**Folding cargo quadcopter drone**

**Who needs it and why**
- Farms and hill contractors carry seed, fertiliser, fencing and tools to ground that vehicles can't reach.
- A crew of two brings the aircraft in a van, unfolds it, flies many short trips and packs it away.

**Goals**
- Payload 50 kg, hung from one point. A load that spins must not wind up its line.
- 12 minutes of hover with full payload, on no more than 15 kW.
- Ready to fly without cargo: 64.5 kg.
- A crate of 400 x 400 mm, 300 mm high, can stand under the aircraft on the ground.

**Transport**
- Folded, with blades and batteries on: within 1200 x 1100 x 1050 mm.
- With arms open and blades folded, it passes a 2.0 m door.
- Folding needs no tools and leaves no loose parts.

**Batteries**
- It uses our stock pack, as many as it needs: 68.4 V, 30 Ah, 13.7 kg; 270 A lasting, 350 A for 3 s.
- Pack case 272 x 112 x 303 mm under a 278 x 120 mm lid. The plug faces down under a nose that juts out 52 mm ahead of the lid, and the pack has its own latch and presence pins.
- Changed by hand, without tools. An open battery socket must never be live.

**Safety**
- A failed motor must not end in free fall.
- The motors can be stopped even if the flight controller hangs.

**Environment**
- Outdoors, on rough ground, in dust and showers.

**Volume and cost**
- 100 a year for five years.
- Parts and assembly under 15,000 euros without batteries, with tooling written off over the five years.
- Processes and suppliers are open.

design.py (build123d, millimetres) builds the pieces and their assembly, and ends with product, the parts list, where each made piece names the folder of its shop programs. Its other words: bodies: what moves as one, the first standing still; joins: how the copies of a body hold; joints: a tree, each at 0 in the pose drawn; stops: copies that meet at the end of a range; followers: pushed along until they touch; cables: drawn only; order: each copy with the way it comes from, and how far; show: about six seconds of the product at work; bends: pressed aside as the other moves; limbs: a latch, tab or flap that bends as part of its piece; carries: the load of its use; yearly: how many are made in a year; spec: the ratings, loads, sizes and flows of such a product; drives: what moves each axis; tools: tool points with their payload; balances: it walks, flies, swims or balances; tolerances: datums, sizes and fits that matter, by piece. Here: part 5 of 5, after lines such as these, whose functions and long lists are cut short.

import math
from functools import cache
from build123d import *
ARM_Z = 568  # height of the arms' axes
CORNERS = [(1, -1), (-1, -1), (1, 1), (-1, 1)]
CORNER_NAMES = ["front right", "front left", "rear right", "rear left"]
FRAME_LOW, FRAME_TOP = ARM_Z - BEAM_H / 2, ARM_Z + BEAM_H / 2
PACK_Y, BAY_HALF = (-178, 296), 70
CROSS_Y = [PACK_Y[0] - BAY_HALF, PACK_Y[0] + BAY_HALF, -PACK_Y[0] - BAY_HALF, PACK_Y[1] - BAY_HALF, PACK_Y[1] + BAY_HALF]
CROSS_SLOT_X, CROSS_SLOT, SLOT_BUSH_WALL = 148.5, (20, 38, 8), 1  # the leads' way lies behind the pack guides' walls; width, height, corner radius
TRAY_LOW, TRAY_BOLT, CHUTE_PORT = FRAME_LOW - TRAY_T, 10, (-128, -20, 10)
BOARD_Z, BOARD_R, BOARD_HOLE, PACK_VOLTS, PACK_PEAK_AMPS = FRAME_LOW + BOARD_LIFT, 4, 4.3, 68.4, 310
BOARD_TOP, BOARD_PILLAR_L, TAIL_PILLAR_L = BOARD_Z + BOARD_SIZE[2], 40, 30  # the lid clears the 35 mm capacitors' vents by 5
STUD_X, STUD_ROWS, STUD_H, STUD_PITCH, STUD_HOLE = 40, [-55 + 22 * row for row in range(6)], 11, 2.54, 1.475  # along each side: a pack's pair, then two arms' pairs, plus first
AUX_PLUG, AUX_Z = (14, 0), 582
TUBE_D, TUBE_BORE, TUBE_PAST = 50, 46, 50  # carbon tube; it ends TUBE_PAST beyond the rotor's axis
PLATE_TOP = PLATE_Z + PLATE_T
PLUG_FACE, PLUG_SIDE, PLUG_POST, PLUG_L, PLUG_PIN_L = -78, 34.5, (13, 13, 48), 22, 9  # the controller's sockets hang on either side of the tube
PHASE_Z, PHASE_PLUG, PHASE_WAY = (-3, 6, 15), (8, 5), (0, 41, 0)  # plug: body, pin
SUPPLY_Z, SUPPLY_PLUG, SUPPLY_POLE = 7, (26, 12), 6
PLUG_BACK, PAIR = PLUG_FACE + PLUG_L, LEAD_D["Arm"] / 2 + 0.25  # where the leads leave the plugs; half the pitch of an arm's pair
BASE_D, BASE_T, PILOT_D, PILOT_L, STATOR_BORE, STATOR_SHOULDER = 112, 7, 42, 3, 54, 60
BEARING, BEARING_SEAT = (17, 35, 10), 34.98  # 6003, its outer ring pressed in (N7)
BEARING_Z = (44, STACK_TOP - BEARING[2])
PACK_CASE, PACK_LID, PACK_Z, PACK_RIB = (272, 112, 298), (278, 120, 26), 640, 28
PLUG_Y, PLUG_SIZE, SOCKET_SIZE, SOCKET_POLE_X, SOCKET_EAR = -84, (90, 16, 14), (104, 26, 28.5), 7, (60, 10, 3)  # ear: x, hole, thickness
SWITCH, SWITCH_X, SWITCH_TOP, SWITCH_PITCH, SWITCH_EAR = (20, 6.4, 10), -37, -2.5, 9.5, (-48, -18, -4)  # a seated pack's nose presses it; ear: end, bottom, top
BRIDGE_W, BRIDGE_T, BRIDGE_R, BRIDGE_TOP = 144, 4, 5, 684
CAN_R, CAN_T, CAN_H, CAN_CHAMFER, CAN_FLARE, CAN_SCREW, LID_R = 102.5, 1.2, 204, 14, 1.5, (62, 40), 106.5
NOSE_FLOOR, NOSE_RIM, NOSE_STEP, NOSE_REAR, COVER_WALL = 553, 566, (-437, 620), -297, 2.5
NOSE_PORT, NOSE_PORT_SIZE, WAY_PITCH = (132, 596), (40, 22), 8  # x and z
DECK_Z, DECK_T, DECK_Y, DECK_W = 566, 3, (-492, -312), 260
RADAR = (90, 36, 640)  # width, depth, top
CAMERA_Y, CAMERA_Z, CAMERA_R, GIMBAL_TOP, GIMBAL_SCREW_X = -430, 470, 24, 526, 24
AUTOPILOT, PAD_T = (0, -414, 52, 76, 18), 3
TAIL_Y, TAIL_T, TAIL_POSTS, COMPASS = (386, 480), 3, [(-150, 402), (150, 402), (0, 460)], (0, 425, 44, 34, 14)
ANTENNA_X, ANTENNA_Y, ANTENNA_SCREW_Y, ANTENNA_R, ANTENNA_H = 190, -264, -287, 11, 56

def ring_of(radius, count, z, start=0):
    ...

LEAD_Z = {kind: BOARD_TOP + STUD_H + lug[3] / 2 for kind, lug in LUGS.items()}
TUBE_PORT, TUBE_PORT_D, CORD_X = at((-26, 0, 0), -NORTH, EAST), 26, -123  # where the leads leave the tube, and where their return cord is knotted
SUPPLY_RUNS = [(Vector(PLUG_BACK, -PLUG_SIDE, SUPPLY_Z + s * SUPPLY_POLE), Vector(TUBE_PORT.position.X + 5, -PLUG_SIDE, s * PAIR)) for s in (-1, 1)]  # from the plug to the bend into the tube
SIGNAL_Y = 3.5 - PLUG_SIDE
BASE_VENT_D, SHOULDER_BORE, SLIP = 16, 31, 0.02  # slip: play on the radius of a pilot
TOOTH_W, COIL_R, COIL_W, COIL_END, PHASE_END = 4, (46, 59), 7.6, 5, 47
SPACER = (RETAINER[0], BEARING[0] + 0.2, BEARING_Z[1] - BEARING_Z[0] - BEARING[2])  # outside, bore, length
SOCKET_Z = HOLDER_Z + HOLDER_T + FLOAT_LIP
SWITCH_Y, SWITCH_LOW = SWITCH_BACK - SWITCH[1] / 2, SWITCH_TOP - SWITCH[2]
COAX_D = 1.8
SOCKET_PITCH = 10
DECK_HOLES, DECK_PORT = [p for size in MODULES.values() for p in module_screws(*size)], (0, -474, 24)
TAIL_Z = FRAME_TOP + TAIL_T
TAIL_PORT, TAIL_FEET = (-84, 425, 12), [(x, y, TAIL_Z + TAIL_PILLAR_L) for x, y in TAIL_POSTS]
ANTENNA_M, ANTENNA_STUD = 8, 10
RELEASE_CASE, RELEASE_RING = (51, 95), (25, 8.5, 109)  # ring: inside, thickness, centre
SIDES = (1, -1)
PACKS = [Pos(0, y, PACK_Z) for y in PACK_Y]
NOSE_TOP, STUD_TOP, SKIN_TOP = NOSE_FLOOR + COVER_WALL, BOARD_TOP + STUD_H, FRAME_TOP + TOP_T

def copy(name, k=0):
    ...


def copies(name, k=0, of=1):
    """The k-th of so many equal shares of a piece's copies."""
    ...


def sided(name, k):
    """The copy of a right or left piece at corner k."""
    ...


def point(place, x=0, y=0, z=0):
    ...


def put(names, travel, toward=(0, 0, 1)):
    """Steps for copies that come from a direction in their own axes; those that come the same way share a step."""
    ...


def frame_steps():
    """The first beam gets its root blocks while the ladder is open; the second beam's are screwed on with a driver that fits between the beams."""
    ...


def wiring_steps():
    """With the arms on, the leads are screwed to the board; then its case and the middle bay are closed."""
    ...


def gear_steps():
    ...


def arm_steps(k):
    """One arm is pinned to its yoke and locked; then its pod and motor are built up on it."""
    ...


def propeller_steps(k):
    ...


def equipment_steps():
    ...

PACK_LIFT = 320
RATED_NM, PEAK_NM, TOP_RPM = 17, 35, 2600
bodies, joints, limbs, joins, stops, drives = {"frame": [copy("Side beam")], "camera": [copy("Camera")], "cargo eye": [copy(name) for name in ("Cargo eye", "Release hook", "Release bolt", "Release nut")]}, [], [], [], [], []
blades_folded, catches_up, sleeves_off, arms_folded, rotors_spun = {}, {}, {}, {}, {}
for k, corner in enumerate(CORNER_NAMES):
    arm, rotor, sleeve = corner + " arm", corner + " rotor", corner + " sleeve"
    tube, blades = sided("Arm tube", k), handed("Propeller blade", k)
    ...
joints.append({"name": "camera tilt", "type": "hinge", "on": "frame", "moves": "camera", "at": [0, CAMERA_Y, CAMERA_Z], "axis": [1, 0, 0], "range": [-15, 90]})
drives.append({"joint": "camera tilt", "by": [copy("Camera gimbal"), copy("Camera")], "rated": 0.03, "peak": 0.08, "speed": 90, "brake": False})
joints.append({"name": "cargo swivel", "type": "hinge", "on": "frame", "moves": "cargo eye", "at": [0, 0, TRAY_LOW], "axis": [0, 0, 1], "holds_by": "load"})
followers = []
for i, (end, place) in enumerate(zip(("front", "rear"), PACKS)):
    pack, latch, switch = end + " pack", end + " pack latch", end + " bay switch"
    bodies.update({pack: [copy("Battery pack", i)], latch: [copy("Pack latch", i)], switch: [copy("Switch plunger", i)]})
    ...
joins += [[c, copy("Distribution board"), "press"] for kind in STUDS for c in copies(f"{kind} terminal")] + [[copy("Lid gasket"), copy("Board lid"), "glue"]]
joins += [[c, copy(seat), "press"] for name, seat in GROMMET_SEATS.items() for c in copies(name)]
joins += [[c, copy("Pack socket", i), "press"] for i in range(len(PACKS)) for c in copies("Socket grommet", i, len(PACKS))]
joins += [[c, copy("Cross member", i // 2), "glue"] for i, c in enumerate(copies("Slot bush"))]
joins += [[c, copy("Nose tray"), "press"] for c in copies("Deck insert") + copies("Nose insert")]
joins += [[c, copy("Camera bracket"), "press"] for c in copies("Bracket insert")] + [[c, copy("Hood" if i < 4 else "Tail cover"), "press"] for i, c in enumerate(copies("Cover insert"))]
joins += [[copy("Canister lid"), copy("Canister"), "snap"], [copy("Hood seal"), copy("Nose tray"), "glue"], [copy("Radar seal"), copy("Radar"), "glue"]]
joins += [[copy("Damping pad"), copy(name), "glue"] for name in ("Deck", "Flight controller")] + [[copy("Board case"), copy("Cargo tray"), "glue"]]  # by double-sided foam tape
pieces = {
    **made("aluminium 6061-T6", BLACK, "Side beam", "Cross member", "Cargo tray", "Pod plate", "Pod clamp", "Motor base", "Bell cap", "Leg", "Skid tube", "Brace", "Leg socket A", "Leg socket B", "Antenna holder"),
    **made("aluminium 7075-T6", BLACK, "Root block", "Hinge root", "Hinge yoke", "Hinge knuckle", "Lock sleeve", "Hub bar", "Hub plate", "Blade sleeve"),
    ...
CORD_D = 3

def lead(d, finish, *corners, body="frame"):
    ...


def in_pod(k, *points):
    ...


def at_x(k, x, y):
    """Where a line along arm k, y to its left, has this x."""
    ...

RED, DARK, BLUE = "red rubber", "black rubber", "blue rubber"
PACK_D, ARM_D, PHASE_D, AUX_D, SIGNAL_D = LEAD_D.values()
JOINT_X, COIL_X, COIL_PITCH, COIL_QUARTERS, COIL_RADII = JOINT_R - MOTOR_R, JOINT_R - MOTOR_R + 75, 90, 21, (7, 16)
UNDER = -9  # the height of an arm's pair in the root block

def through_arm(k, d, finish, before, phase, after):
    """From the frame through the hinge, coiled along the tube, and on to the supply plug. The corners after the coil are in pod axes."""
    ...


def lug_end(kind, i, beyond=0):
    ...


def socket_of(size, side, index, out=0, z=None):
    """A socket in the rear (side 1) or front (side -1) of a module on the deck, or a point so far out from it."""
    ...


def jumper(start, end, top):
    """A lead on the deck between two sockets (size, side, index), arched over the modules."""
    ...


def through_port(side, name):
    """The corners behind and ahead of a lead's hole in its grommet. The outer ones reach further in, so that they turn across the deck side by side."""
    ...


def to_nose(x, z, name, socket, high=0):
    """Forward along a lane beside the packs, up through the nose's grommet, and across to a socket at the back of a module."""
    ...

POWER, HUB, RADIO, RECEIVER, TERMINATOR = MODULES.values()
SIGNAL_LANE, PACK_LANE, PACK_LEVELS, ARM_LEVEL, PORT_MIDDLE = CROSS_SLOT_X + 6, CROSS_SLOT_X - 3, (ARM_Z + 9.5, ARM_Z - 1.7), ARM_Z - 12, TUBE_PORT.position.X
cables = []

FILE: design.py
for k, (sx, sy) in enumerate(CORNERS):
    arm, stud = CORNER_NAMES[k] + " arm", (0, 6, 2, 4)[k]
    for i, (side, finish) in enumerate(((-1, RED), (1, DARK))):
        lane, (pole, bend) = sx * CROSS_SLOT_X - sy * side * PAIR, SUPPLY_RUNS[i]
        before = [lug_end("Arm", stud + i), lug_end("Arm", stud + i, 22), (lane, lug_end("Arm", stud + i)[1], ARM_LEVEL), (*at_x(k, lane, side * PAIR), ARM_LEVEL + 3 * (abs(lane) > CROSS_SLOT_X)),
                  *in_pod(k, *[(JOINT_X + x, side * PAIR, UNDER) for x in (-195, -55)])]
        after = [(CORD_X + 8, 0, side * COIL_RADII[0]), (CORD_X + 18, 0, side * COIL_RADII[0]), (PLUG_FACE + 10, 15, side * PAIR), (bend.X, 15, side * PAIR), bend, pole]
        cables.append(through_arm(k, ARM_D, finish, before, 90 - 90 * side, after))
    level, socket = ARM_Z + (3 if sy < 0 else 6.5), (TERMINATOR, 1, sx * (1 if sy < 0 else 2))
    before = [*to_nose(sx * SIGNAL_LANE, level, CORNER_NAMES[k].split()[0] + " signal", socket, 4 * (sy > 0))[::-1], (*at_x(k, sx * SIGNAL_LANE, 0), level), *in_pod(k, *[(JOINT_X + x, 0, COIL_RADII[0] - 1) for x in (-150, -55)])]
    after = [(CORD_X + 8, -COIL_RADII[0], 0), (PORT_MIDDLE - 6.5, -COIL_RADII[0], 0), (PORT_MIDDLE - 6.5, SIGNAL_Y, SUPPLY_Z / 2), (PLUG_BACK, SIGNAL_Y, SUPPLY_Z)]
    cables.append(through_arm(k, SIGNAL_D, DARK, before, 90, after))
    # An elastic cord, tied to the leads where their coil starts, draws them back into the tube as the arm opens
    cables.append(lead(CORD_D, "grey fabric", *in_pod(k, (COIL_X, 0, 0), (CORD_X, 0, 0), (CORD_X, TUBE_D / 2, 0)), body=arm))
    for z, (x, y, _), finish in zip(PHASE_Z, ring_of(3.6, 3, 0, -60), (RED, DARK, BLUE)):
        corners = [(PLUG_BACK, PLUG_SIDE, z), (PLUG_BACK + 12, PLUG_SIDE, z), (x, PHASE_WAY[1] + y, z), (x, PHASE_WAY[1] + y, PHASE_END)]
        cables.append(lead(PHASE_D, finish, *in_pod(k, *corners), body=arm))
FRONT_PLUG, REAR_PLUG, SOCKET_LOW = PACK_Y[0] + PLUG_Y, PACK_Y[1] + PLUG_Y, PACK_Z + SOCKET_Z
for i, (x, finish) in enumerate(((SOCKET_POLE_X, RED), (-SOCKET_POLE_X, DARK))):
    z, y, wide = PACK_LEVELS[i], STUD_ROWS[i], FRONT_PLUG - 25
    cables.append(lead(PACK_D, finish, (x, FRONT_PLUG, SOCKET_LOW), (x, FRONT_PLUG, z), (50, FRONT_PLUG, z), (98, wide, z), (PACK_LANE, wide, z), (PACK_LANE, y, z), lug_end("Pack", i, 18), lug_end("Pack", i)))
    z, lane = PACK_LEVELS[1 - i], -107.2 - (PACK_D + 0.1) * i
    cables.append(lead(PACK_D, finish, (x, REAR_PLUG, SOCKET_LOW), (x, REAR_PLUG, z), (lane, REAR_PLUG, z), (lane, -y, LEAD_Z["Pack"]), lug_end("Pack", 2 + i)))
for s in SIDES:
    for rise, name, socket in zip(SIDES, ("position", "whip"), ((RECEIVER, 1, s), (RADIO, 1, s))):
        z, x, top = ARM_Z - 2 + rise, s * (112 + 3 * rise), 620 + 3 * rise + s
        cables.append(lead(COAX_D, DARK, (s * ANTENNA_X, ANTENNA_Y, ARM_Z + rise * (ANTENNA_H / 2 - ANTENNA_STUD)), (s * ANTENNA_X, ANTENNA_Y, z), (s * SIGNAL_LANE, ANTENNA_Y, z),
                           (s * SIGNAL_LANE, ANTENNA_Y - 15, z), *through_port(s, name), (x, DECK_Y[1] - 22, top),
                           (x, socket_of(*socket, 8)[1], top), socket_of(*socket, 8, top), socket_of(*socket, 8), socket_of(*socket)))
SIGNAL_Z, TAIL_LANE, CHUTE_LANE = SOCKET_LOW + 19, -CROSS_SLOT_X - 2, -CROSS_SLOT_X + 4  # on the left the small leads lie side by side
for i, (own, other) in enumerate((PACKS, PACKS[::-1])):  # from each bay's switch to the other bay's socket
    (x, y, low), (_, plug, _), level = point(own, SWITCH_X, SWITCH_Y, SWITCH_LOW), point(other, 0, PLUG_Y), ARM_Z + 2 + 4 * i
    lane = [(CHUTE_LANE, CROSS_Y[0] - 16, level), (CHUTE_LANE, CROSS_Y[2] + 25, level), (10 - CROSS_SLOT_X, CROSS_Y[2] + 60, FRAME_TOP - 16 * i)][::1 - 2 * i]
    cables.append(lead(SIGNAL_D, DARK, (x, y, low), (x, y, FRAME_TOP - 6), *lane, (-85, plug - 6, SIGNAL_Z + 4), (-SOCKET_SIZE[0] / 2, plug - 6, SIGNAL_Z + 4)))
cables += [
    lead(AUX_D, RED, (*AUX_PLUG, BOARD_TOP), (*AUX_PLUG, AUX_Z), (100, AUX_PLUG[1], AUX_Z), (SIGNAL_LANE, AUX_PLUG[1], ARM_Z + 11), *to_nose(SIGNAL_LANE, ARM_Z + 11, "supply", (POWER, 1, 0))),
    lead(SIGNAL_D, DARK, (COMPASS[0] - SOCKET_PITCH, COMPASS[1] - COMPASS[3] / 2 + 2, TAIL_Z + 8), (COMPASS[0] - SOCKET_PITCH, TAIL_Y[0] + 10, TAIL_Z + 8), (-40, TAIL_Y[0] + 10, TAIL_Z + 10), (*TAIL_PORT[:2], TAIL_Z + 14),
         (*TAIL_PORT[:2], ARM_Z + 14), (TAIL_LANE, CROSS_Y[-1] + 20, ARM_Z + 9), *to_nose(TAIL_LANE, ARM_Z + 9, "compass", (HUB, 1, -1), 7)),
    lead(SIGNAL_D, DARK, (-SOCKET_SIZE[0] / 2, REAR_PLUG, SIGNAL_Z), (-80, REAR_PLUG, SIGNAL_Z), (TAIL_LANE, CROSS_Y[2] + 50, ARM_Z + 13), *to_nose(TAIL_LANE, ARM_Z + 13, "rear pack", (HUB, 1, 0))),
    lead(SIGNAL_D, DARK, (-SOCKET_SIZE[0] / 2, FRONT_PLUG, SIGNAL_Z), (-80, FRONT_PLUG, SIGNAL_Z), *to_nose(-NOSE_PORT[0], ARM_Z, "front pack", (HUB, 1, 1))[1:]),
    lead(SIGNAL_D, DARK, (0, 0, BRIDGE_TOP + CAN_T), (0, 0, BRIDGE_TOP - 30), (*CHUTE_PORT[:2], SKIN_TOP + 20), (*CHUTE_PORT[:2], ARM_Z + 16), (CHUTE_LANE, CHUTE_PORT[1] - 40, ARM_Z + 16),
         *to_nose(CHUTE_LANE, ARM_Z + 16, "trigger", (TERMINATOR, 1, 0), 8)),
    lead(AUX_D, DARK, socket_of(AUTOPILOT, 1, 0, z=socket_of(TERMINATOR, -1, 0)[2] + 2), socket_of(TERMINATOR, -1, 0)),
    jumper((POWER, -1, -1), (AUTOPILOT, -1, 2), 603),
    jumper((POWER, -1, 0), (RADIO, 1, 0), 608),
    jumper((POWER, -1, 1), (HUB, -1, 0), 613),
    jumper((HUB, -1, 1), (AUTOPILOT, -1, -2), 603),
    jumper((RADIO, -1, 0), (AUTOPILOT, -1, -1), 608),
    jumper((RECEIVER, -1, -1), (AUTOPILOT, -1, 1), 603),
    lead(SIGNAL_D, DARK, socket_of(HUB, -1, -1), socket_of(HUB, -1, -1, 14), (-116, -414, 580), (-116, -498, 584), (-40, -496, 590), (-18, -490, 590), (-18, -542 + RADAR[1], 590)),
    lead(SIGNAL_D, DARK, socket_of(RADIO, -1, 1), socket_of(RADIO, -1, 1, 12), (*DECK_PORT[:2], 584), (*DECK_PORT[:2], NOSE_FLOOR + 8), (0, CAMERA_Y, NOSE_FLOOR + 8), (0, CAMERA_Y, GIMBAL_TOP)),
]

product = {
    "name": "Folding cargo quadcopter drone, 50 kg payload",
    "yearly": 100,
    "pieces": pieces,
    "bodies": bodies,
    "joins": joins,
    "joints": joints,
    "stops": stops,
    "followers": followers,
    "limbs": limbs,
    "bends": [[copy("Cradle liner", k), sided("Arm tube", k)] for k in range(4)],
    "drives": drives,
    "tools": [{"on": copy("Release hook"), "at": [0, 0, TRAY_LOW - RELEASE_RING[2] - RELEASE_RING[0] / 2], "payload_kg": 50}],
    "balances": True,
    "cables": cables,
    "order": (frame_steps() + gear_steps() + [step for k in range(4) for step in arm_steps(k)] + wiring_steps() + equipment_steps()
              + [step for k in range(4) for step in propeller_steps(k)] + [step for pair in zip(copies("Battery pack"), copies("Pack latch")) for step in put(pair, PACK_LIFT)]),
    "show": [{"move": {**rotors_spun, "camera tilt": 75}, "seconds": 3, "steady": True},
             {"move": catches_up, "seconds": 0.3},
             {"move": {**blades_folded, **sleeves_off, "camera tilt": 0}, "seconds": 1.5},
             {"move": arms_folded, "seconds": 2}],
    "carries": [{"on": [copy("Release hook")], "newtons": 490}],
    "tolerances": {  # the spacer and the shoulder between the bearings match, so that the retainer doesn't load the balls
        "Motor base": {"general": "ISO 2768-mK", "datums": [[BASE_D / 2 - 2, 0, PLATE_TOP], [PILOT_D / 2 - SLIP, 0, PLATE_TOP - 1]],
                       "features": [{"at": [SHOULDER_BORE / 2 + 1, 0, z], "place": 0.02} for z in (BEARING_Z[0] + BEARING[2], BEARING_Z[1])]},
        "Bearing spacer": {"general": "ISO 2768-mK", "datums": [[SPACER[0] / 2 - 1, 0, 0]], "features": [{"at": [SPACER[0] / 2 - 1, 0, SPACER[2]], "place": 0.02}]}},
    "spec": {"grams": 64500, "volts": PACK_VOLTS, "watts": 15000, "run_hours": 0.2, "rpm": TOP_RPM, "use": "vehicle, outdoor"},
}
